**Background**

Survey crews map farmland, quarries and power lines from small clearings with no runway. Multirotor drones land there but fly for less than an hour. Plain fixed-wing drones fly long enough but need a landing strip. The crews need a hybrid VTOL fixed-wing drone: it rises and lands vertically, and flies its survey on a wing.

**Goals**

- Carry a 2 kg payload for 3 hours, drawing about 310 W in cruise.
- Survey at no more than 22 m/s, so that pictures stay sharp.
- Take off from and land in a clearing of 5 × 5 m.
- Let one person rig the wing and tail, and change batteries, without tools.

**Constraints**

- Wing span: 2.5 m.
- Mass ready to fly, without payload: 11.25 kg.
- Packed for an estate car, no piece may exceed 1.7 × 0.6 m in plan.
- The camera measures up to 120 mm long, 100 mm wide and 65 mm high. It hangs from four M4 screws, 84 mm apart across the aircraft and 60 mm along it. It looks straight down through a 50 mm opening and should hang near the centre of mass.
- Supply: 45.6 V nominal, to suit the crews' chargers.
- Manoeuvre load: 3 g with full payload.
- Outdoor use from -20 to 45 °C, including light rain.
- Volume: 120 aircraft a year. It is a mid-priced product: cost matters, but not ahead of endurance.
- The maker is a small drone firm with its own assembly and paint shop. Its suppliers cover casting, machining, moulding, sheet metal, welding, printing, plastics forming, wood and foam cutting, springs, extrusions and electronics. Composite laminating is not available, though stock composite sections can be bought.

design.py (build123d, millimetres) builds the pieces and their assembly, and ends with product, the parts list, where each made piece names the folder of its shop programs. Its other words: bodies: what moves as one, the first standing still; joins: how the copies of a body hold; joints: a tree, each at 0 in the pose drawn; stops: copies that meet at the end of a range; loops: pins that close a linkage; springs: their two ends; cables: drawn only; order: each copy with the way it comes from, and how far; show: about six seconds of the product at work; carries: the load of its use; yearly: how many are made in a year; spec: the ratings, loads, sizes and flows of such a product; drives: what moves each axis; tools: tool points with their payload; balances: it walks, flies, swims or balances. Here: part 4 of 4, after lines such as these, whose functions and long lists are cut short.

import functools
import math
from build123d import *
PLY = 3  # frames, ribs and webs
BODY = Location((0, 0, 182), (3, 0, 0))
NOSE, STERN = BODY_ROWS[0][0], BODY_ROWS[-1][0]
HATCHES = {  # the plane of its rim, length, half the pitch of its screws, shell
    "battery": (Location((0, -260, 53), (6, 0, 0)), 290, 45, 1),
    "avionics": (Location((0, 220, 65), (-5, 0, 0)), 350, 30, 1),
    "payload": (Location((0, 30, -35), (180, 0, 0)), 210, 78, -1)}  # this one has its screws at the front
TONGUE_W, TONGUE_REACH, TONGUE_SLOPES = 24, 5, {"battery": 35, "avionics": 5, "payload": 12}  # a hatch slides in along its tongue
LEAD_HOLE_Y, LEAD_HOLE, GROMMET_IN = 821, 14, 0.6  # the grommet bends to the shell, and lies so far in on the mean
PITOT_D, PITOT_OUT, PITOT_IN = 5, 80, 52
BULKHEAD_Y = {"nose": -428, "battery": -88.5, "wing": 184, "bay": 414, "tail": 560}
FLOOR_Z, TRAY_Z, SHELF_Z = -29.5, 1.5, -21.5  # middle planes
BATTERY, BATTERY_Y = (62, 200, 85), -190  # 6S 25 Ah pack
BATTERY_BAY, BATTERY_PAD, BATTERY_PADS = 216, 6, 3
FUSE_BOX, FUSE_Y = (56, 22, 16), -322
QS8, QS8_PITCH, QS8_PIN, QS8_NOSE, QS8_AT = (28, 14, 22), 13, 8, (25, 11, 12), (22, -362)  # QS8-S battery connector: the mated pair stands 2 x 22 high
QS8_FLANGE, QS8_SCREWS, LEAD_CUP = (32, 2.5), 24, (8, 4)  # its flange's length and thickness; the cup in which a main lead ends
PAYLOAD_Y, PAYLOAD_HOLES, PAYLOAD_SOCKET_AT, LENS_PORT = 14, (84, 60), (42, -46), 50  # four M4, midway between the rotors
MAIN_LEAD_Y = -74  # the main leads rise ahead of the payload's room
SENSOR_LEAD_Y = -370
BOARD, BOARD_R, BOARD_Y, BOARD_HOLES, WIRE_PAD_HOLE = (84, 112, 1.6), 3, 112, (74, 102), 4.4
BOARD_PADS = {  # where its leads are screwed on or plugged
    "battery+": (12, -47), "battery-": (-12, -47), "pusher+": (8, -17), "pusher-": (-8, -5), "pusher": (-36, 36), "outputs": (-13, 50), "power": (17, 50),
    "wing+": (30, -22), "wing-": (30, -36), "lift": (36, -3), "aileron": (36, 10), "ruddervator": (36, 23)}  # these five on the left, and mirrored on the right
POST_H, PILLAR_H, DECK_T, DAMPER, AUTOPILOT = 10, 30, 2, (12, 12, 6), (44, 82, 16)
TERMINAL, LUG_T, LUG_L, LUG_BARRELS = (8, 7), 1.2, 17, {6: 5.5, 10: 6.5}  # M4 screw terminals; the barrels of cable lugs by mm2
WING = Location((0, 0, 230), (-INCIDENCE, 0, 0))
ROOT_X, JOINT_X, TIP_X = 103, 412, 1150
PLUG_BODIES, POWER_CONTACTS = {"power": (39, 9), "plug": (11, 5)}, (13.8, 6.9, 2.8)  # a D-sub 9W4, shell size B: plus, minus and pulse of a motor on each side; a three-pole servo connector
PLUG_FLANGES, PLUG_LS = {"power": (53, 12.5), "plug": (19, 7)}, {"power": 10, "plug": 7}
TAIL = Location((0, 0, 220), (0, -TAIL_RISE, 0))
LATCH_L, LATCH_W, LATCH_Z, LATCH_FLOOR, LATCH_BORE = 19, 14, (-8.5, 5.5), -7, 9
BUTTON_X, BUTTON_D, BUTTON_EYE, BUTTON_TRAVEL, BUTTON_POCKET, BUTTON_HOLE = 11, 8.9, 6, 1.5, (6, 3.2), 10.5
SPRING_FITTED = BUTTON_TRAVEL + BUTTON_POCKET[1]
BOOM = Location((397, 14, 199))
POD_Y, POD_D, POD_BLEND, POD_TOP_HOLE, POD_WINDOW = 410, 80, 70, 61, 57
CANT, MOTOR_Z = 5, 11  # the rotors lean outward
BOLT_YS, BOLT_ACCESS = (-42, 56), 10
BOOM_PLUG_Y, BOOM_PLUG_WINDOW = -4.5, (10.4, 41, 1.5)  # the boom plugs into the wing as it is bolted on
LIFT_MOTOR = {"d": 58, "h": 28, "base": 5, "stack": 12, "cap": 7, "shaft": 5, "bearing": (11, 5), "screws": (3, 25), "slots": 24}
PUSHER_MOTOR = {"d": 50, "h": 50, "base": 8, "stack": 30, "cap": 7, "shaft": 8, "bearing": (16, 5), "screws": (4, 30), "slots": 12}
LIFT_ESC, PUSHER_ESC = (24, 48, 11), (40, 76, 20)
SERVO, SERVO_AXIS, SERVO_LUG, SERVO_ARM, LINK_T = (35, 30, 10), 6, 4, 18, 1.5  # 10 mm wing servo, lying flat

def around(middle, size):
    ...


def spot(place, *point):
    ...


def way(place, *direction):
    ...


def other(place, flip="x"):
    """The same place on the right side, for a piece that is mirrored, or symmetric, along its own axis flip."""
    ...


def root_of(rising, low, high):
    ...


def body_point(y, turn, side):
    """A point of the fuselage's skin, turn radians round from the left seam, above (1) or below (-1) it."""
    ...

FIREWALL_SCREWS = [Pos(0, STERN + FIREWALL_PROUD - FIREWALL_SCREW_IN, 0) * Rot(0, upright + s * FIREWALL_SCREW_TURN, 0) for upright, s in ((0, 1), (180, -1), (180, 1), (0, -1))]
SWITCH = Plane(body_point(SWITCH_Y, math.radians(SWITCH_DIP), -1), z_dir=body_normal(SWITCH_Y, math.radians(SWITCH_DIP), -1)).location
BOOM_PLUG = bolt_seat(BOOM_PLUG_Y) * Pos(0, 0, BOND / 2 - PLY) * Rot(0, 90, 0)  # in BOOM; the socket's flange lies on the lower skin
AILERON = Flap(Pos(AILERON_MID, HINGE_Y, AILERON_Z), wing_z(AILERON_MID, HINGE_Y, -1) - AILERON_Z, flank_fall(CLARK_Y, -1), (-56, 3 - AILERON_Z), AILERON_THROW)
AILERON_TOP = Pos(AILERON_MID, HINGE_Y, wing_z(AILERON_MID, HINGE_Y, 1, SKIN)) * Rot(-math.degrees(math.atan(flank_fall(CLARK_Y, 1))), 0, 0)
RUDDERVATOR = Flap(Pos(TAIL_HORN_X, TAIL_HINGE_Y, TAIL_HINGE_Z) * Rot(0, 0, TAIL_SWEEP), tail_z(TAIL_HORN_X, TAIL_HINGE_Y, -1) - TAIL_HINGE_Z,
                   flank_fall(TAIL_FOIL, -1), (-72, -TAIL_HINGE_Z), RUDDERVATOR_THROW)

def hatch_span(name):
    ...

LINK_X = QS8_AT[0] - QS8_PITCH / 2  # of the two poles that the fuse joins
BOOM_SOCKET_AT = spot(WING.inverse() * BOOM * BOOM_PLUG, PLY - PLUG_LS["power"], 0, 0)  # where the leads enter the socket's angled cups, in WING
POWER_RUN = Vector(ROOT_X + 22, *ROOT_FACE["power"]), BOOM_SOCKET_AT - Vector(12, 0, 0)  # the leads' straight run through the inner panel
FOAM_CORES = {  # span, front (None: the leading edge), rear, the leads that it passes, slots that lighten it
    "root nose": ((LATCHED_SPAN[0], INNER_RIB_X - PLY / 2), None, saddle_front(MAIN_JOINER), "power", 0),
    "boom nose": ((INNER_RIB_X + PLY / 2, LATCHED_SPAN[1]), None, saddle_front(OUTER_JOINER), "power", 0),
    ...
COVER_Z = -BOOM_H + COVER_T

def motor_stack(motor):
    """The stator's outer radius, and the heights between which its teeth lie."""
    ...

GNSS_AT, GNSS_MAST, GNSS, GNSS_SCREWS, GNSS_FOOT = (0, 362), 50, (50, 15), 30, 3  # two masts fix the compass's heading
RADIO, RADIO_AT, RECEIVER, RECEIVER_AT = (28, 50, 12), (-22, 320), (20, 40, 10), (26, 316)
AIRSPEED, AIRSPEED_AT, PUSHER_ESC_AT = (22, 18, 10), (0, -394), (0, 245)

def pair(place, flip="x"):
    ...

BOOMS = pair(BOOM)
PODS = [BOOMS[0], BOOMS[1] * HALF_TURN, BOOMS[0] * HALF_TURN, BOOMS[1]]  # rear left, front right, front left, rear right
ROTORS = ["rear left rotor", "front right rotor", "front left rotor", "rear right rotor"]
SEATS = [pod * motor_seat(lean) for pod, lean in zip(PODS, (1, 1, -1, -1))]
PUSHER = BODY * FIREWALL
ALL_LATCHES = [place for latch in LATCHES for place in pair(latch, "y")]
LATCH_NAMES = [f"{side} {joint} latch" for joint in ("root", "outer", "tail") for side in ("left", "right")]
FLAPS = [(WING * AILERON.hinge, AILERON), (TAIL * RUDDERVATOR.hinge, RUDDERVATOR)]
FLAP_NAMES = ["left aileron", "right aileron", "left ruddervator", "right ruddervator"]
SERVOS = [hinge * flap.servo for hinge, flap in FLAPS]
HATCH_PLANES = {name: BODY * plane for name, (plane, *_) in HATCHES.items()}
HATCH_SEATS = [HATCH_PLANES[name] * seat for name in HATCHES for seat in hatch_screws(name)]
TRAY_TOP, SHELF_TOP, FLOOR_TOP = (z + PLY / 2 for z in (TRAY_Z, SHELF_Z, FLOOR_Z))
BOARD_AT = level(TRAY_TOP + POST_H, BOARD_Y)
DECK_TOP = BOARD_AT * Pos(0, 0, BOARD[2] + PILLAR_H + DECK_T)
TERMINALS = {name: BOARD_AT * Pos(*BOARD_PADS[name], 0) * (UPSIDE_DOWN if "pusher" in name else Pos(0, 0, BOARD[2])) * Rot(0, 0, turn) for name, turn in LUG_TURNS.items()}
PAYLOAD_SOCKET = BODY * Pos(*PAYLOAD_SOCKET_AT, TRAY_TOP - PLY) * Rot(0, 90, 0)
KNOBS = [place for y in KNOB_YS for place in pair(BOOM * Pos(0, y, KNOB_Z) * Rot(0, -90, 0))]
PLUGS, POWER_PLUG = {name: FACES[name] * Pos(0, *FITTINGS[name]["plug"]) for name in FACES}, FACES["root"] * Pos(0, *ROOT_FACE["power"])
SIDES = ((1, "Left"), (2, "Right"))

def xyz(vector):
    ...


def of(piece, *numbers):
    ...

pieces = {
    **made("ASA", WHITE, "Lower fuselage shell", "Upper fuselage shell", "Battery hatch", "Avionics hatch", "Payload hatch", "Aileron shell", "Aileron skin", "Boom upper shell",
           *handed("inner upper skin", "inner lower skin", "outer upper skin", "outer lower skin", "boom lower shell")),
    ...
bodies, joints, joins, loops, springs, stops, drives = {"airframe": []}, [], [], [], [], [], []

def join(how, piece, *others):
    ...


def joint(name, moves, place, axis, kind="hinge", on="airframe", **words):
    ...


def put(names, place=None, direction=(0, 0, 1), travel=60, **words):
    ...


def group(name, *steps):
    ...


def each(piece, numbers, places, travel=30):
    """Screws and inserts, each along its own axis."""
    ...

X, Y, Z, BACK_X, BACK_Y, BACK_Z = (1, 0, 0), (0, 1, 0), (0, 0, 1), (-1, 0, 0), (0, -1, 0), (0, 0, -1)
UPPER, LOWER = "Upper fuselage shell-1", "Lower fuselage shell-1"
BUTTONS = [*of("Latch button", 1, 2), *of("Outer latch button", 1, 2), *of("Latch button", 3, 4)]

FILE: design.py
def latch_steps(n):
    """Latch n, built aside; the keeper holds the button in while the panel is off."""
    place, button, housing, keeper = ALL_LATCHES[n - 1], BUTTONS[n - 1], f"Latch housing-{n}", f"Latch keeper-{n}"
    name = LATCH_NAMES[n - 1]
    joint(name, [button], place * Pos(BUTTON_X, 0, 0), way(place, *BACK_Z), "slide", range=[0, BUTTON_TRAVEL])
    springs.append({"copy": f"Latch spring-{n}", "from": ["airframe", xyz(spot(place, BUTTON_X, 0, LATCH_FLOOR))], "to": [name, xyz(spot(place, BUTTON_X, 0, LATCH_FLOOR + SPRING_FITTED))]})
    stops.extend([{"joint": name, "at": 0, "between": [button, f"Lock pin-{n}"]}, {"joint": name, "at": BUTTON_TRAVEL, "between": [button, housing]}])
    join("press", keeper, housing)
    return group(name, put(housing), put(f"Latch spring-{n}", place, Z, 20), put(button, place, Z, 20), put(keeper, place, Y, 10))


def pressed(n):
    return {BUTTONS[n - 1]: xyz(way(ALL_LATCHES[n - 1], 0, 0, -BUTTON_TRAVEL))}


def flap_steps(n, surface, horn, cover, strip, pushrod):
    """Servo, cover and linkage of control surface n."""
    (hinge, flap), name = FLAPS[(n - 1) // 2], FLAP_NAMES[n - 1]
    hinge = pair(hinge)[(n - 1) % 2]
    axis, clevises, pins = way(hinge, *X), of("Clevis", 2 * n - 1, 2 * n), of("Clevis pin", 2 * n - 1, 2 * n)
    joint(name, [*surface, horn], hinge, axis, range=list(flap.throw), flexes=strip)
    joint(f"{name} servo", [f"Servo arm-{n}"], hinge * flap.servo, axis, range=[round(flap.servo_angle(a) * 0.995, 1) for a in flap.throw])
    joint(f"{name} pushrod", [pushrod, *clevises, *pins], hinge * flap.pushrod, axis, on=f"{name} servo")
    loops.append({"between": [f"{name} pushrod", name], "at": xyz(spot(hinge, *flap.horn_eye)), "axis": xyz(axis)})
    drives.append({"joint": f"{name} servo", "by": [f"Servo-{n}", f"Servo arm-{n}"], "rated": 0.3, "peak": 0.9, "speed": 500})
    join("glue", horn, *surface)
    join("glue", pushrod, *clevises)
    for clevis, pin in zip(clevises, pins):
        join("press", pin, clevis)
    return [put(horn, hinge * flap.horn, BACK_Z, 20), put([f"Servo-{n}", f"Servo arm-{n}"], hinge, BACK_Z, 30), put(cover, hinge, BACK_Z, 40),
            put(of("Servo screw", 2 * n - 1, 2 * n), hinge, BACK_Z, 30),
            group(f"{name} pushrod", put(pushrod), put(clevises[0], hinge * flap.pushrod, BACK_Y, 15), put(clevises[1], hinge * flap.pushrod, Y, 15)),
            put(f"@{name} pushrod", hinge, BACK_Z, 20), put(pins, hinge, X, 10)]


def boom_steps(k, side):
    pods = (1, 3) if k == 1 else (4, 2)  # rear, front
    core, upper, lower, boom = f"Boom core-{k}", f"Boom upper shell-{k}", f"{side} boom lower shell-1", BOOMS[k - 1]
    nuts, pylon, strips = of("Leg nut plate", k, k + 2), f"{side} pylon-1", of("Boom seam strip", *(2 * n - s for n in pods for s in (1, 0)))
    frame, fit = [put(core), put(nuts, boom, BACK_Z, 20)], []
    join("glue", upper, lower, core, pylon, *strips)
    join("glue", lower, core, *strips)
    join("glue", core, *nuts)
    join("glue", pylon, f"Boom plug-{k}")
    for n in pods:
        pod, seat, mount = PODS[n - 1], SEATS[n - 1], f"Anticlockwise motor mount-{n}" if n < 3 else f"Clockwise motor mount-{n - 2}"
        propeller, rotor = f"Anticlockwise propeller-{n}" if n < 3 else f"Clockwise propeller-{n - 2}", [f"Lift motor magnets-{n}", f"Lift motor bell-{n}"]
        stator, screws = [f"Lift motor base-{n}", f"Lift motor stator-{n}", *of("Lift motor bearing", 2 * n - 1, 2 * n)], of("Propeller screw, thread lock", 2 * n - 1, 2 * n)
        joint(ROTORS[n - 1], [*rotor, propeller, f"Propeller clamp-{n}", *screws], seat, way(seat, *Z))
        drives.append({"joint": ROTORS[n - 1], "by": [stator[1], rotor[0]], "rated": 1.1, "peak": 1.5, "speed": 54000})
        join("glue", f"Boom tube-{n}", core, mount)
        spacers = of("Motor spacer", *range(4 * n - 3, 4 * n + 1))
        join("glue", mount, upper, lower, f"Motor plate-{n}", *spacers)
        join("glue", f"Lift controller-{n}", f"Pod cover-{n}")  # by heat-conducting tape
        frame += [put(f"Boom tube-{n}", pod, Y, 60), put(mount, pod, Y, 50)]
        fit += [put(f"Motor plate-{n}", pod, BACK_Z, 30), put(spacers, seat, Z, 15),
                put(stator + rotor, seat, Z, 30), put(of("Motor screw, thread lock", *range(4 * n - 3, 4 * n + 1)), seat, BACK_Z, 40),
                group(f"controller {n}", put(f"Pod cover-{n}"), put(f"Lift controller-{n}", pod, Z, 20)), put(f"@controller {n}", pod, BACK_Z, 30),
                put(of("Pod screw", 2 * n - 1, 2 * n), pod, BACK_Z, 20), put(propeller, seat, Z, 20), put(f"Propeller clamp-{n}", seat, Z, 20), put(screws, seat, Z, 20)]
    return group(f"{side} boom", *frame, put(lower, boom, BACK_Z, 40), put(strips, boom, Z, 30), put(upper, boom, Z, 40), put(pylon, boom, Z, 40), put(f"Boom plug-{k}", boom, Z, 30),
                 put(f"{side} leg-1", KNOBS[k - 1], Z, 30), put(of("Leg knob", k, k + 2), KNOBS[k - 1], Z, 20), *fit)


def spar_steps(panel, k):
    web, doubler, caps = f"{panel} spar web-{k}", f"{panel} spar doubler-{k}", [f"{panel} {side} cap-{k}" for side in ("lower", "upper")]
    join("glue", web, *caps)
    join("glue", doubler, web, *caps)
    return [put(caps[0], WING, Z, 20), put(web, WING, Z, 20), put(caps[1], WING, Z, 20), put(doubler, WING, Z, 30)], web, caps


def foam_step(side, inner, *skins):
    cores = [f"{side} {name} core-1" for name, ((start, _), *_) in FOAM_CORES.items() if (start < JOINT_X) == inner]
    for skin in skins:
        join("glue", skin, *cores)
    return put(cores, WING, Z, 40)


def wing_steps(k, side):
    out, inboard = (X, BACK_X) if k == 1 else (BACK_X, X)
    top, bottom, (spar, web, caps) = f"{side} inner upper skin-1", f"{side} inner lower skin-1", spar_steps("Inner", k)
    root, nose, end, blocks = f"Root rib-{k}", f"Inner nose rib-{k}", f"Inner joint rib-{k}", [f"Front boom block-{k}", f"Rear boom block-{k}"]
    saddles = [*of("Main saddle", k, k + 2), *of("Outer saddle", k, k + 2)]
    join("glue", top, bottom, root, nose, end, caps[1], *blocks)
    join("glue", bottom, root, nose, end, caps[0], *blocks, f"Boom socket-{k}")
    for saddle, sleeve_name, rib in zip(saddles, ("Root", "Root", "Joint", "Joint"), (root, nose, nose, end)):
        join("glue", saddle, web, rib, f"{sleeve_name} sleeve-{k}")
    join("glue", root, web, f"Root sleeve-{k}", f"Latch housing-{k}", f"Root plug-{k}", f"Servo plug-{k}")
    join("glue", end, web, *blocks, f"Joint sleeve-{k}", f"Latch housing-{k + 2}", f"Servo socket-{k + 2}")
    join("glue", nose, web, f"Root sleeve-{k}", f"Joint sleeve-{k}")
    inner = group(f"{side} inner panel", put(bottom), *spar, put([nose, f"Boom socket-{k}"], WING, Z, 30), put(saddles, WING, Z, 30))
    for block_name, n in zip(blocks, (k, k + 2)):
        join("press", block_name, f"Boom insert-{n}")
        inner["steps"] += [group(block_name[:-2] + f" {side}", put(block_name), put(f"Boom insert-{n}", BOOM, BACK_Z, 15)), put(f"@{block_name[:-2]} {side}", WING, Z, 30)]
    inner["steps"] += [
        group(f"{side} root rib", put(root), latch_steps(k), put(f"@{LATCH_NAMES[k - 1]}", WING, out, 20), put([f"Root plug-{k}", f"Servo plug-{k}"], WING, out, 20)),
        group(f"{side} inner joint rib", put(end), latch_steps(k + 2), put(f"@{LATCH_NAMES[k + 1]}", WING, inboard, 20), put(f"Servo socket-{k + 2}", WING, inboard, 20)),
        put(f"@{side} root rib", WING, Z, 40), put(f"@{side} inner joint rib", WING, Z, 40), put(f"Root sleeve-{k}", WING, inboard, 180), put(f"Joint sleeve-{k}", WING, out, 150),
        foam_step(side, True, top, bottom), put(top, WING, Z, 40),
        boom_steps(k, side), put(f"@{side} boom", BOOM, BACK_Z, 60), put(of("Boom washer", k, k + 2), BOOM, BACK_Z, 40), put(of("Boom bolt, nylon patch", k, k + 2), BOOM, BACK_Z, 60)]

    top, bottom, (spar, web, caps) = f"{side} outer upper skin-1", f"{side} outer lower skin-1", spar_steps("Outer", k)
    root, ribs, strip = f"Outer joint rib-{k}", [f"{name} rib-{k}" for name in ("First nose", "Aileron bay")], f"Aileron hinge strip-{k}"
    rear, tip, frame, aileron = f"Rear spar-{k}", f"{side} wing tip-1", f"{side} servo frame-1", [f"Aileron shell-{k}", f"Aileron skin-{k}"]
    join("glue", top, bottom, root, *ribs, caps[1], rear, tip, strip)
    join("glue", bottom, root, *ribs, caps[0], rear, tip, frame)
    join("glue", web, root, *ribs)
    join("glue", root, f"Outer sleeve-{k}", f"Lock pin-{k + 2}", f"Incidence pin-{k + 2}", f"Servo plug-{k + 2}")
    join("glue", ribs[0], f"Outer sleeve-{k}")
    saddles, collars = of("Outer saddle", k + 4, k + 6), [f"Lock pin collar-{k}", f"Incidence pin collar-{k}"]
    for saddle, rib, collar, pin in zip(saddles, (root, ribs[0]), collars, ("Lock", "Incidence")):
        join("glue", saddle, web, rib, f"Outer sleeve-{k}")
        join("glue", collar, root, f"{pin} pin-{k + 2}")
    join("glue", f"Incidence pin collar-{k + 2}", collars[1], f"Incidence pin-{k + 2}")
    join("glue", aileron[1], aileron[0], strip)
    outer = group(
        f"{side} outer panel", put(bottom), *spar, put(ribs, WING, Z, 30), put([rear, frame, *saddles], WING, Z, 30),
        group(f"{side} outer joint rib", put(root), put(collars, WING, out, 10), put(f"Incidence pin collar-{k + 2}", WING, out, 10),
              put([f"Lock pin-{k + 2}", f"Incidence pin-{k + 2}", f"Servo plug-{k + 2}"], WING, out, 40)), put(f"@{side} outer joint rib", WING, Z, 40),
        put(f"Outer sleeve-{k}", WING, inboard, 160), put(tip, WING, Z, 40), foam_step(side, False, top, bottom), put(top, WING, Z, 40),
        group(f"{side} aileron", put(aileron[1]), put([aileron[0], strip], WING * AILERON_TOP, BACK_Z, 20)), put(f"@{side} aileron", WING * AILERON_TOP, Y, 70),
        *flap_steps(k, aileron, f"Aileron horn-{k}", f"{side} wing servo cover-1", strip, f"Aileron pushrod-{k}"))
    inner["steps"] += root_steps(k, f"{side} wing fairing", WING, inboard, [f"Root socket-{k}", f"Servo socket-{k}"])
    return [inner, put(f"@{side} inner panel", WING, out, 220), put(f"Outer joiner-{k}", WING, out, 150),
            outer, put(f"@{side} outer panel", WING, out, 170, aside=pressed(k + 2))]


def tail_steps(k, side):
    place, out, inboard = (TAIL, X, BACK_X) if k == 1 else (other(TAIL), BACK_X, X)
    panel, rib, flap, strip, hinge = f"{side} tail panel-1", f"Tail rib-{k}", f"{side} ruddervator-1", f"Tail hinge strip-{k}", pair(FLAPS[1][0])[k - 1]
    join("glue", panel, rib, f"Tail rod-{k}", strip)
    join("glue", rib, f"Latch housing-{k + 4}", f"Servo plug-{k + 4}")
    join("glue", flap, strip)
    return [group(f"{side} tail", put(panel),
                  group(f"{side} tail rib", put(rib), latch_steps(k + 4), put(f"@{LATCH_NAMES[k + 3]}", place, out, 20), put(f"Servo plug-{k + 4}", place, out, 20)),
                  put(f"@{side} tail rib", place, inboard, 40), put(f"Tail rod-{k}", place, inboard, 190), put(flap, hinge, Y, 60), put(strip, hinge, Z, 10),
                  *flap_steps(k + 2, [flap], f"Tail horn-{k}", f"{side} tail servo cover-1", strip, f"Tail pushrod-{k}"),
                  *root_steps(k + 4, f"{side} tail stub", place, inboard, [f"Servo socket-{k + 4}"])),
            put(f"@{side} tail", place, out, 60)]


def root_steps(n, name, place, inboard, sockets):
    """The fixed face of latch n. It is clicked onto its panel, which then holds it true while it is bonded to the fuselage."""
    join("glue", f"{name}-1", UPPER, f"Lock pin-{n}", f"Incidence pin-{n}", *sockets)
    return [group(name, put(f"{name}-1"), put([f"Lock pin-{n}", *sockets], place, inboard, 50), put(f"Incidence pin-{n}", place, -Vector(inboard), 15)),
            put(f"@{name}", place, inboard, 50, aside=pressed(n))]


def hatch_frame_steps(n, name):
    frame = f"{name.title()} hatch frame-1"
    join("glue", frame, UPPER if HATCHES[name][3] > 0 else LOWER)
    join("press", frame, *of("Hatch insert", 2 * n - 1, 2 * n))
    seals = [f"{name.title()} hatch seal-1"] * (name != "payload")
    join("glue", frame, *seals)
    return [group(f"{name} frame", put(frame), *each("Hatch insert", (2 * n - 1, 2 * n), HATCH_SEATS[2 * n - 2:], 15)), put(f"@{name} frame", HATCH_PLANES[name], BACK_Z, 120),
            *(put(seal, HATCH_PLANES[name], Z, 60) for seal in seals)]


def hatch_steps(n, name):
    """The tongue slides in under the shell, with the hatch's rear end held up."""
    hatch, tongue, plane, (local, _, _, side) = f"{name.title()} hatch-1", f"{name.title()} hatch tongue-1", HATCH_PLANES[name], HATCHES[name]
    front = hatch_span(name)[0]
    crown = root_of(lambda z: abs(spot(local, 0, front, z).Z) - abs(body_point(spot(local, 0, front, z).Y, math.pi / 2, side).Z), 0, 80)
    join("glue", hatch, tongue, *["Dorsal inlet-1", "Air duct-1"] * (name == "avionics"))
    return [group(f"{name} hatch", put(hatch), put(tongue, plane, BACK_Z, 40), *[put("Dorsal inlet-1", plane, Z, 30), put("Air duct-1", plane, BACK_Z, 40)] * (name == "avionics")),
            {"put": [f"@{name} hatch"], "turn": {"at": xyz(spot(plane, 0, front, crown / 2)), "axis": xyz(way(plane, *X)), "angle": 1.2},
             "path": [xyz(way(plane * Rot(TONGUE_SLOPES[name], 0, 0), 0, TONGUE_REACH + 2, 0)), xyz(way(plane, 0, 0, 70))]},
            *each("Hatch wing screw", (2 * n - 1, 2 * n), HATCH_SEATS[2 * n - 2:], 15)]


BULKHEADS = {name: f"{name.title()} bulkhead-1" for name in BULKHEAD_Y}
FOUR, ABOVE, BELOW = range(1, 5), range(1, 7), (7, 8)  # the terminals on each side of the board
PADS = of("Battery pad", *range(1, BATTERY_PADS + 1))
SEAM_STRIPS = [strip for name in BULKHEAD_Y for strip in of(f"{name.title()} seam strip", 1, 2)]
join("glue", UPPER, LOWER, *BULKHEADS.values(), "Tail block-1", "Nose bush-1")
join("glue", LOWER, *BULKHEADS.values(), "Tail block-1", "Battery floor-1", "Lower fin-1", "Nose bush-1")
join("glue", BULKHEADS["nose"], "Battery floor-1", "Nose bush-1")
join("glue", BULKHEADS["battery"], "Battery floor-1", "Avionics tray-1", *of("Wing cheek", 1, 2))
join("glue", BULKHEADS["wing"], "Rear shelf-1", "Avionics tray-1", *of("Wing cheek", 1, 2))
join("glue", "Rear shelf-1", BULKHEADS["bay"])
join("glue", "Rear shelf-1", "Pusher controller-1", "Telemetry radio-1", "Control receiver-1")  # on foam tape, which is cut to change them
join("glue", "Avionics tray-1", *of("Wing cheek", 1, 2))
join("glue", "Fuselage sleeve-1", *of("Wing cheek", 1, 2), "Left wing fairing-1", "Right wing fairing-1")
join("glue", "Battery floor-1", "Battery stop-1", "Airspeed sensor-1", "Main fuse-1")
for below, above in zip(["Battery stop-1", *PADS], PADS):
    join("glue", below, above)  # self-adhesive
join("glue", "Avionics tray-1", *of("Payload rail", 1, 2), "Payload socket-1")
join("solder", "Distribution board-1", *of("Board terminal", *ABOVE, *BELOW))
for shell in (UPPER, LOWER):
    join("glue", shell, *SEAM_STRIPS)
join("snap", "Grommet-1", LOWER)
join("glue", "Autopilot deck-1", *of("Autopilot damper", *FOUR))  # the pads are self-adhesive on both faces
join("glue", "Autopilot-1", *of("Autopilot damper", *FOUR))
join("glue", "Nose bush-1", "Pitot tube-1")
join("glue", "Lower fin-1", "Tail skid-1")
for n in (1, 2):
    join("tie", f"Battery strap-{n}", "Battery floor-1", *of("Battery", 1, 2))
    join("glue", f"Fin rod-{n}", "Tail block-1", "Lower fin-1")
    join("press", f"Payload rail-{n}", *of("Payload insert", 2 * n - 1, 2 * n))
    join("press", f"Battery plug-{n}", f"Battery socket-{n}")  # sprung contacts grip it, and a hand pulls it
PUSHER_STATOR, PUSHER_ROTOR = ["Pusher motor base-1", "Pusher motor stator-1", *of("Pusher motor bearing", 1, 2)], ["Pusher motor magnets-1", "Pusher motor bell-1"]
joint("pusher", [*PUSHER_ROTOR, "Pusher propeller-1", "Propeller washer-1", "Propeller nut-1"], PUSHER, way(PUSHER, *BACK_Z))
drives.append({"joint": "pusher", "by": [PUSHER_STATOR[1], PUSHER_ROTOR[0]], "rated": 1.3, "peak": 2.6, "speed": 54000})

BATTERY_PATH = ((0, 0, FUSE_BOX[2] + 2), (0, -50, 0), (0, 0, 140))  # up over stop and fuse, forward, and out of the hatch
LUG_PATH = ((0, 0, 8), (0, 20, 0), (0, 0, 90))  # out from under the wing's sleeve
order = [
    put(LOWER), put("Grommet-1", BODY, BACK_Z, 10), *hatch_frame_steps(3, "payload"),
    group("frames", put("Avionics tray-1"), put([*of("Board standoff", *FOUR), *of("Payload rail", 1, 2), "Payload socket-1"], BODY, Z, 20), put(of("Payload insert", *FOUR), BODY, Z, 20),
          put(of("Tray screw, thread lock", *FOUR), BODY, BACK_Z, 20),
          group("board", put("Distribution board-1"), put(of("Board terminal", *ABOVE), BODY, Z, 20), put(of("Board terminal", *BELOW), BODY, BACK_Z, 20)), put("@board", BODY, Z, 20),
          put(of("Deck standoff", *FOUR), BODY, Z, 20), put(of("Branch lug", 5, 6), BODY, BACK_Z, 20), put(of("Terminal screw, thread lock", *BELOW), BODY, BACK_Z, 20),
          put("Wing cheek-1", BODY, X, 20), put("Wing cheek-2", BODY, BACK_X, 20),
          put(BULKHEADS["battery"], BODY, BACK_Y, 20), put(BULKHEADS["wing"], BODY, Y, 20), put("Battery floor-1", BODY, BACK_Y, 20), put(BULKHEADS["nose"], BODY, BACK_Y, 20),
          put("Rear shelf-1", BODY, Y, 20), put(BULKHEADS["bay"], BODY, Y, 20),
          put(["Pusher controller-1", "Telemetry radio-1", "Control receiver-1", "Airspeed sensor-1", *of("GNSS mast", 1, 2), *of("Battery plug", 1, 2)], BODY, Z, 120),
          put(of("Plug screw", *FOUR), BODY, Z, 40), put(of("Plug washer", *FOUR), BODY, BACK_Z, 15), put(of("Plug nut", *FOUR), BODY, BACK_Z, 15),
          put(["Battery stop-1", "Main fuse-1"], BODY, Z, 30), *(put(name, BODY, Z, 30) for name in PADS),
          put(of("Mast screw, nylon patch", 1, 2), BODY, BACK_Z, 80), put("GNSS receiver-1", BODY, Z, 80), put(of("Mast screw, nylon patch", 3, 4), BODY, Z, 30)),
    put("@frames", BODY, Z, 120), put([BULKHEADS["tail"], "Tail block-1"], BODY, Z, 80), put(SEAM_STRIPS, BODY, Z, 120),
    put("Safety switch-1", BODY * SWITCH, Z, 15), put("Switch nut-1", BODY * SWITCH, BACK_Z, 15),
    group("upper shell", put(UPPER), *hatch_frame_steps(1, "battery"), *hatch_frame_steps(2, "avionics")), put("@upper shell", BODY, Z, 130),
    put("Nose bush-1", BODY, BACK_Y, 60), put("Pitot tube-1", BODY, BACK_Y, 70), put(of("Fin rod", 1, 2), BODY, BACK_Z, 60), put("Lower fin-1", BODY, BACK_Z, 70), put("Tail skid-1", BOOM, BACK_Z, 20),
    put("Fuselage sleeve-1", WING, X, 220),
    group("pusher", put(PUSHER_STATOR + PUSHER_ROTOR), put("Firewall-1", PUSHER, BACK_Z, 20), put(of("Pusher screw, thread lock", *FOUR), PUSHER, BACK_Z, 30)), put("@pusher", PUSHER, Z, 30),
    *each("Firewall screw, nylon patch", FOUR, [BODY * place for place in FIREWALL_SCREWS], 12), put("Main joiner-1", WING, X, 400),
    *(step for side in SIDES for step in wing_steps(*side) + tail_steps(*side)),
    # Through the avionics hatch: the leads that came in with the fairings are screwed to the open board, and the autopilot goes on top
    put([*of("Main lug", 1, 2), *of("Branch lug", *FOUR)], path=[xyz(way(BODY, *move)) for move in LUG_PATH]), put(of("Terminal screw, thread lock", *ABOVE), BODY, Z, 100),
    put("Autopilot deck-1", BODY, Z, 70), put(of("Deck screw, thread lock", *FOUR), BODY, Z, 70), put(of("Autopilot damper", *FOUR), BODY, Z, 70), put("Autopilot-1", BODY, Z, 70),
    put("Pusher propeller-1", PUSHER, Z, 40), put("Propeller washer-1", PUSHER, Z, 30), put("Propeller nut-1", PUSHER, Z, 30),
    *({"put": [f"Battery-{n}"], "path": [xyz(way(BODY, *move)) for move in BATTERY_PATH]} for n in (1, 2)),
    put(of("Battery strap", 1, 2), in_place="tied"), put(of("Battery socket", 1, 2), BODY, Z, 120),
    *(step for n, name in enumerate(HATCHES, 1) for step in hatch_steps(n, name)),
]


# Rails
#   45.6 V (52.2 V full); 7 A in cruise, 56 A in hover, 100 A in transition, held to 120 A by the autopilot: two 6S packs in series over the 125 A main fuse,
#   through 150 A QS8-S connectors (sockets on the packs) and 8 AWG leads to the shunt on the distribution board. Every power lead ends there in a lug on a screw terminal.
#   As is usual in aircraft, the packs have no cut-off: the autopilot lands it on low voltage.
#   The motors' branches still lack the fuses that they need at the board, which holds up release.
#   7.4 V, 2 x 3 A: a regulator behind a fuse and a 56 V surge stopper for the two servos of each side.
#   5.2 V, 2 A: a regulator that either 7.4 V rail feeds; the autopilot passes it on to its sensors and radios, 1.2 A in all.
# Loads
#   Lift motors, 35 A each from the rail at 1.5 N m and 9,000 rpm: a 60 A controller under each, with a 14 AWG pair and two 40 A contacts of its own in the root plug
#   and in the boom plug; three phase leads up into the stator.
#   Pusher, 65 A peak: the 115 A controller on the rear shelf. 10 AWG from the board, three 12 AWG phase leads down the tail, in the cooling air.
#   Servos, 1.2 A each at stall: 7.4 V and a pulse from the board, over the three-pole plugs in the end ribs. Each reads its own potentiometer.
#   A servo's pigtail plugs into its lead behind the pocket's slot, and each controller has bullet plugs on both sides; these are not drawn
#   Pulses: nine outputs of the autopilot, fanned out on the board; those of the lift controllers cross on the signal contacts of root and boom plugs.
#   GNSS receiver, telemetry radio, control receiver, airspeed sensor, payload socket (5 V and trigger) and safety switch: a keyed lead each to the autopilot.
#   Stop: the safety switch outside on the nose and the kill command by radio both take the pulses away, and every controller then stops its motor.
#   The packs are unplugged under a hatch that opens without tools.
# The motors have neither brakes nor encoders: their controllers sense back voltage.
cables = []
RED, BLACK, GREY = "red silicone", "black silicone", "grey PVC"
AWG = {8: 6.3, 10: 5, 12: 4.2, 14: 3.4, 16: 2.6, 24: 1.3}  # outside diameters
SIGNAL_D, PULSE_D = 3, 1.6  # three cores in a sheath; a lift controller's pulse lead
LIFT_LEADS = list(zip((AWG[14], AWG[14], PULSE_D), (RED, BLACK, GREY), POWER_CONTACTS))


def run(place, *points):
    return [spot(place, *point) for point in points]


def cable(d, finish, *corners, both=False):
    """Straight runs with bends of three diameters' radius; both: also on the right."""
    legs = [b - a for a, b in zip(corners, corners[1:])]
    through = [(corners[0], legs[0])]
    for corner, before, after in zip(corners[1:], legs, legs[1:]):
        cut = 3.1 * d * math.tan(math.radians(before.get_angle(after)) / 2)
        through += [(corner - before.normalized() * cut, before), (corner + after.normalized() * cut, after)]
    through.append((corners[-1], legs[-1]))
    for s in (1, -1)[:1 + both]:
        cables.append({"d": d, "finish": finish, "through": [["airframe", *(xyz((s * v.X, v.Y, v.Z)) for v in (at, leg.normalized()))] for at, leg in through]})


def servo_lead(*corners):
    """Return, supply and pulse, three 24 AWG wires in a bundle, on both sides."""
    ways = [(b - a).normalized() for a, b in zip(corners, corners[1:])]
    for k, colour in enumerate(("brown PVC", "red PVC", "orange PVC")):
        shift, points = Plane((0, 0, 0), z_dir=ways[0]).x_dir.rotate(Axis((0, 0, 0), ways[0]), 120 * k) * (0.6 * AWG[24]), []
        for corner, before, after in zip(corners, [ways[0], *ways], [*ways, ways[-1]]):
            shift -= before * (shift.dot(before + after) / before.dot(before + after))
            points.append(corner + shift)
        cable(AWG[24], colour, *points, both=True)


def pad(name, rise):
    """A lead stands rise above its socket on the board."""
    return run(BOARD_AT, (*BOARD_PADS[name], BOARD[2]), (*BOARD_PADS[name], BOARD[2] + rise))


def from_lug(name, reach, aside=0):
    """Out of a lug's barrel; aside parts two leads that share it."""
    z = TERMINAL[1] + (LUG_BARRELS[10 if "battery" in name else 6] + LUG_T) / 2
    return run(TERMINALS[name], (aside / 2, LUG_L, z), (aside, LUG_L + reach, z))


def tails(plug, y, reach, kind="plug"):
    """Straight out of the back of a socket (reach < 0) or plug."""
    return run(plug, (math.copysign(PLUG_LS[kind], reach), y, 0), (reach, y, 0))


def to_autopilot(x, y):
    return run(DECK_TOP * Pos(x, y, DAMPER[2] + AUTOPILOT[2]), (0, 0, 11.4), (0, 0, -4))


UNDER_FLOOR, CUP_TOP = -44, FLOOR_TOP + LEAD_CUP[1]

for s, outer, inner, pole in ((1, RED, BLACK, "battery+"), (-1, BLACK, RED, "battery-")):
    x, y = QS8_AT
    for at, colour in zip(around(x, QS8_PITCH), (inner, outer)):
        cable(AWG[8], colour, *run(BODY, (s * at, BATTERY_Y - BATTERY[1] / 2, 40), (s * at, y, 40), (s * at, y, FLOOR_TOP + 2 * QS8[2])))
    x += QS8_PITCH / 2
    cable(AWG[8], outer, *run(BODY, (s * x, y, CUP_TOP), (s * x, y, UNDER_FLOOR), (s * 20, -250, -47), (s * 12, MAIN_LEAD_Y, -52), (s * 12, MAIN_LEAD_Y, 25)), *from_lug(pole, 20)[::-1])
    cable(AWG[8], inner, *run(BODY * Pos(s * LINK_X, 0, 0), (0, y, CUP_TOP), (0, y, UNDER_FLOOR), (0, FUSE_Y, UNDER_FLOOR), (0, FUSE_Y, CUP_TOP)))  # the fuse puts the packs in series

ESC_FRONT, ESC_REAR = around(PUSHER_ESC_AT[1], PUSHER_ESC[1])
for pole, colour in (("pusher+", RED), ("pusher-", BLACK)):
    cable(AWG[10], colour, *from_lug(pole, 6), *run(BODY, (BOARD_PADS[pole][0], 150, -10), (BOARD_PADS[pole][0], ESC_FRONT, -10)))
cable(SIGNAL_D, GREY, *pad("pusher", 10), *run(BODY, (-29, 164, 24), (-30, 190, 24), (-34, 225, -13), (-PUSHER_ESC[0] / 2, 225, -13)))
for x, lift in ((-2.2, 1.3), (0, -2.5), (2.2, 1.3)):  # the phases pass to the left of masts and fin posts
    cable(AWG[12], BLACK, *run(BODY * Pos(x, lift, lift), (10, ESC_REAR - lift, -12), (10, BULKHEAD_Y["bay"], -5), (9.5, 735, -11), (9.5, 788, -9), (0, LEAD_HOLE_Y, -5),
                               (0, LEAD_HOLE_Y, -40), (0, STERN + 7.5, -40), (0, STERN + 7.5, -PUSHER_MOTOR["d"] / 2 - lift)))

for end in (1, -1):  # rear, front
    for (d, colour, contact), pole, lane, low in zip(LIFT_LEADS, ("wing+", "wing-"), (42, 23), (24, 25)):
        x = lane + 1.8 * end
        cable(d, colour, *from_lug(pole, 7, -1.8 * end), spot(BODY, x, -6, low), *tails(POWER_PLUG, end * contact, x - ROOT_X, "power")[::-1], both=True)
cable(SIGNAL_D, GREY, *pad("lift", 20), *run(BODY, (31, 61, 35), (32, -12, 35)), *tails(POWER_PLUG, POWER_CONTACTS[2], 32 - ROOT_X, "power")[::-1], both=True)
servo_lead(*pad("aileron", 16), spot(BODY, 63, 116, 33), *tails(PLUGS["root"], 0, -31)[::-1])
servo_lead(*pad("ruddervator", 17), *run(BODY, (43, 158, 32), (41, 190, 32), (29, 414, 18), (14, 560, 10)), *tails(PLUGS["tail"], 0, -38)[::-1])

SLACK = [(y, 5.5 * (-1) ** k) for k, y in enumerate(range(100, 350, 26))]  # waves in the boom's tube give 20 mm, to lower the pod's cover and unplug the controller
for end in (1, -1):  # rear, front
    for (d, colour, contact), x, low in zip(LIFT_LEADS, (-2.6, 2.6, 0), (-1, -1, -6)):
        y, wide = end * contact, math.copysign(6.8, x)
        cable(d, colour, spot(POWER_PLUG, PLUG_LS["power"], y, 0), *run(WING * Pos(0, y, 0), *POWER_RUN, BOOM_SOCKET_AT - Vector(PLUG_BODIES["power"][1] / 2, 0, 0)), both=True)
        bolt = BOLT_YS[end > 0]
        cable(d, colour, spot(BOOM * BOOM_PLUG, PLUG_LS["power"], y, 0),
              *run(BOOM, (0, BOOM_PLUG_Y + y, low), (wide, bolt - end * 5, low), (wide, bolt + end * 3, low), (x, end * 71, low), *((x, end * at, z) for at, z in SLACK),
                   (x, end * (POD_Y - LIFT_ESC[1] / 2), -5.5)), both=True)
for seat in SEATS:
    for x, y in ((-1.5, 20.5), (1.5, 20.5), (0, 23)):
        cable(AWG[16], BLACK, *run(seat, (x, y, COVER_Z + LIFT_ESC[2] - MOTOR_Z), (x, y, motor_stack(LIFT_MOTOR)[1][0])))

servo_lead(spot(PLUGS["root"], PLUG_LS["plug"], 0, 0), spot(PLUGS["outer"], -PLUG_LS["plug"], 0, 0))
for name, servo in zip(("outer", "tail"), SERVOS):
    servo_lead(*tails(PLUGS[name], 0, 170 if name == "outer" else 22), *run(servo, (-58, SERVO[1] / 2, 0), (-3.5 - SERVO[0], SERVO[1] / 2, 0)))

AUTOPILOT_END = DECK_TOP * Pos(0, AUTOPILOT[1] / 2, DAMPER[2] + 8)
cable(3.6, GREY, *pad("outputs", 13), *run(BODY, (-11, 178, 43), (-9, 178, 80)), *to_autopilot(-9, 31))
cable(3, GREY, *pad("power", 13), *run(BODY, (12, 178, 43), (9, 178, 80)), *to_autopilot(9, 31))
cable(3, BLACK, *run(BODY * Pos(*GNSS_AT, SHELF_TOP + GNSS_MAST + 5), (0, -GNSS[0] / 2, 0), (0, -60, 0)), *run(AUTOPILOT_END, (0, 50, 0), (0, 0, 0)))
for size, at in ((RADIO, RADIO_AT), (RECEIVER, RECEIVER_AT)):
    x = math.copysign(17, at[0])
    cable(SIGNAL_D, BLACK, *run(BODY * Pos(*at, SHELF_TOP + size[2]), (0, -12, 0), (0, -12, 20)), *run(AUTOPILOT_END, (x, 50, 0), (x, 0, 0)))
cable(2, BLACK, *run(BODY * SWITCH, (0, 0, -10), (0, 0, -18)), *run(BODY, (76, -250, 0), (76, -72, 24), (20, -52, 32), (-9, 20, 80)), *to_autopilot(-9, -31))
cable(2, BLACK, *run(BODY, (0, AIRSPEED_AT[1] + AIRSPEED[1] / 2, -21), (0, SENSOR_LEAD_Y, -21), (0, SENSOR_LEAD_Y, -37), (0, -120, -44), (0, MAIN_LEAD_Y, -46), (0, MAIN_LEAD_Y, 44), (9, 20, 80)),
      *to_autopilot(9, -31))
cable(2, BLACK, *tails(PAYLOAD_SOCKET, 0, -15), *run(BODY, (3, -20, 15), (3, 0, 70), (3, 56, 68)), spot(AUTOPILOT_END, 3, -AUTOPILOT[1], 0))
cable(2.4, "clear silicone", *run(BODY * Pos(PITOT_D / 4, 0, 0), (0, NOSE + PITOT_IN, 0), (*AIRSPEED_AT, 0), (*AIRSPEED_AT, FLOOR_TOP + AIRSPEED[2])), both=True)  # total and static pressure

SPIN = {name: 1 if n < 2 else -1 for n, name in enumerate(ROTORS)}


def controls(roll, pitch, turns, pusher=0):
    surfaces = zip(FLAP_NAMES, (roll, -roll, pitch, pitch), (AILERON, AILERON, RUDDERVATOR, RUDDERVATOR))
    return {**{f"{name} servo": round(0.95 * abs(part) * flap.servo_angle(flap.throw[part > 0])) for name, part, flap in surfaces},
            **{name: 360 * turns * hand for name, hand in SPIN.items()}, "pusher": 360 * pusher}


product = {
    "name": "Hybrid VTOL fixed-wing drone, 2.5 m span",
    "yearly": 120,
    "pieces": pieces, "bodies": bodies, "joins": joins, "joints": joints, "stops": stops, "loops": loops, "springs": springs, "drives": drives, "cables": cables, "order": order,
    "balances": True,
    "carries": [{"on": ["Avionics tray-1"], "newtons": 20}],  # the 2 kg payload hangs under the tray
    "tools": [{"on": "Avionics tray-1", "at": xyz(spot(BODY, 0, PAYLOAD_Y, TRAY_Z - PLY / 2)), "payload_kg": 2}],
    "show": [{"move": controls(1, 1, 0), "seconds": 0.6}, {"move": controls(-1, -1, 0), "seconds": 0.8}, {"move": controls(0, 0, 4), "seconds": 1.5, "steady": True},
             {"move": controls(0, 0.5, 7, 3), "seconds": 1.2, "steady": True}, {"move": controls(0.8, -0.4, 7, 6), "seconds": 1, "steady": True},
             {"move": controls(0, 0, 7, 9), "seconds": 1, "steady": True}],
    "spec": {"size": [2500, None, None], "grams": 11250, "volts": 45.6, "watts": 310, "run_hours": 3, "use": "aircraft, outdoor", "celsius": [-20, 45]},
}
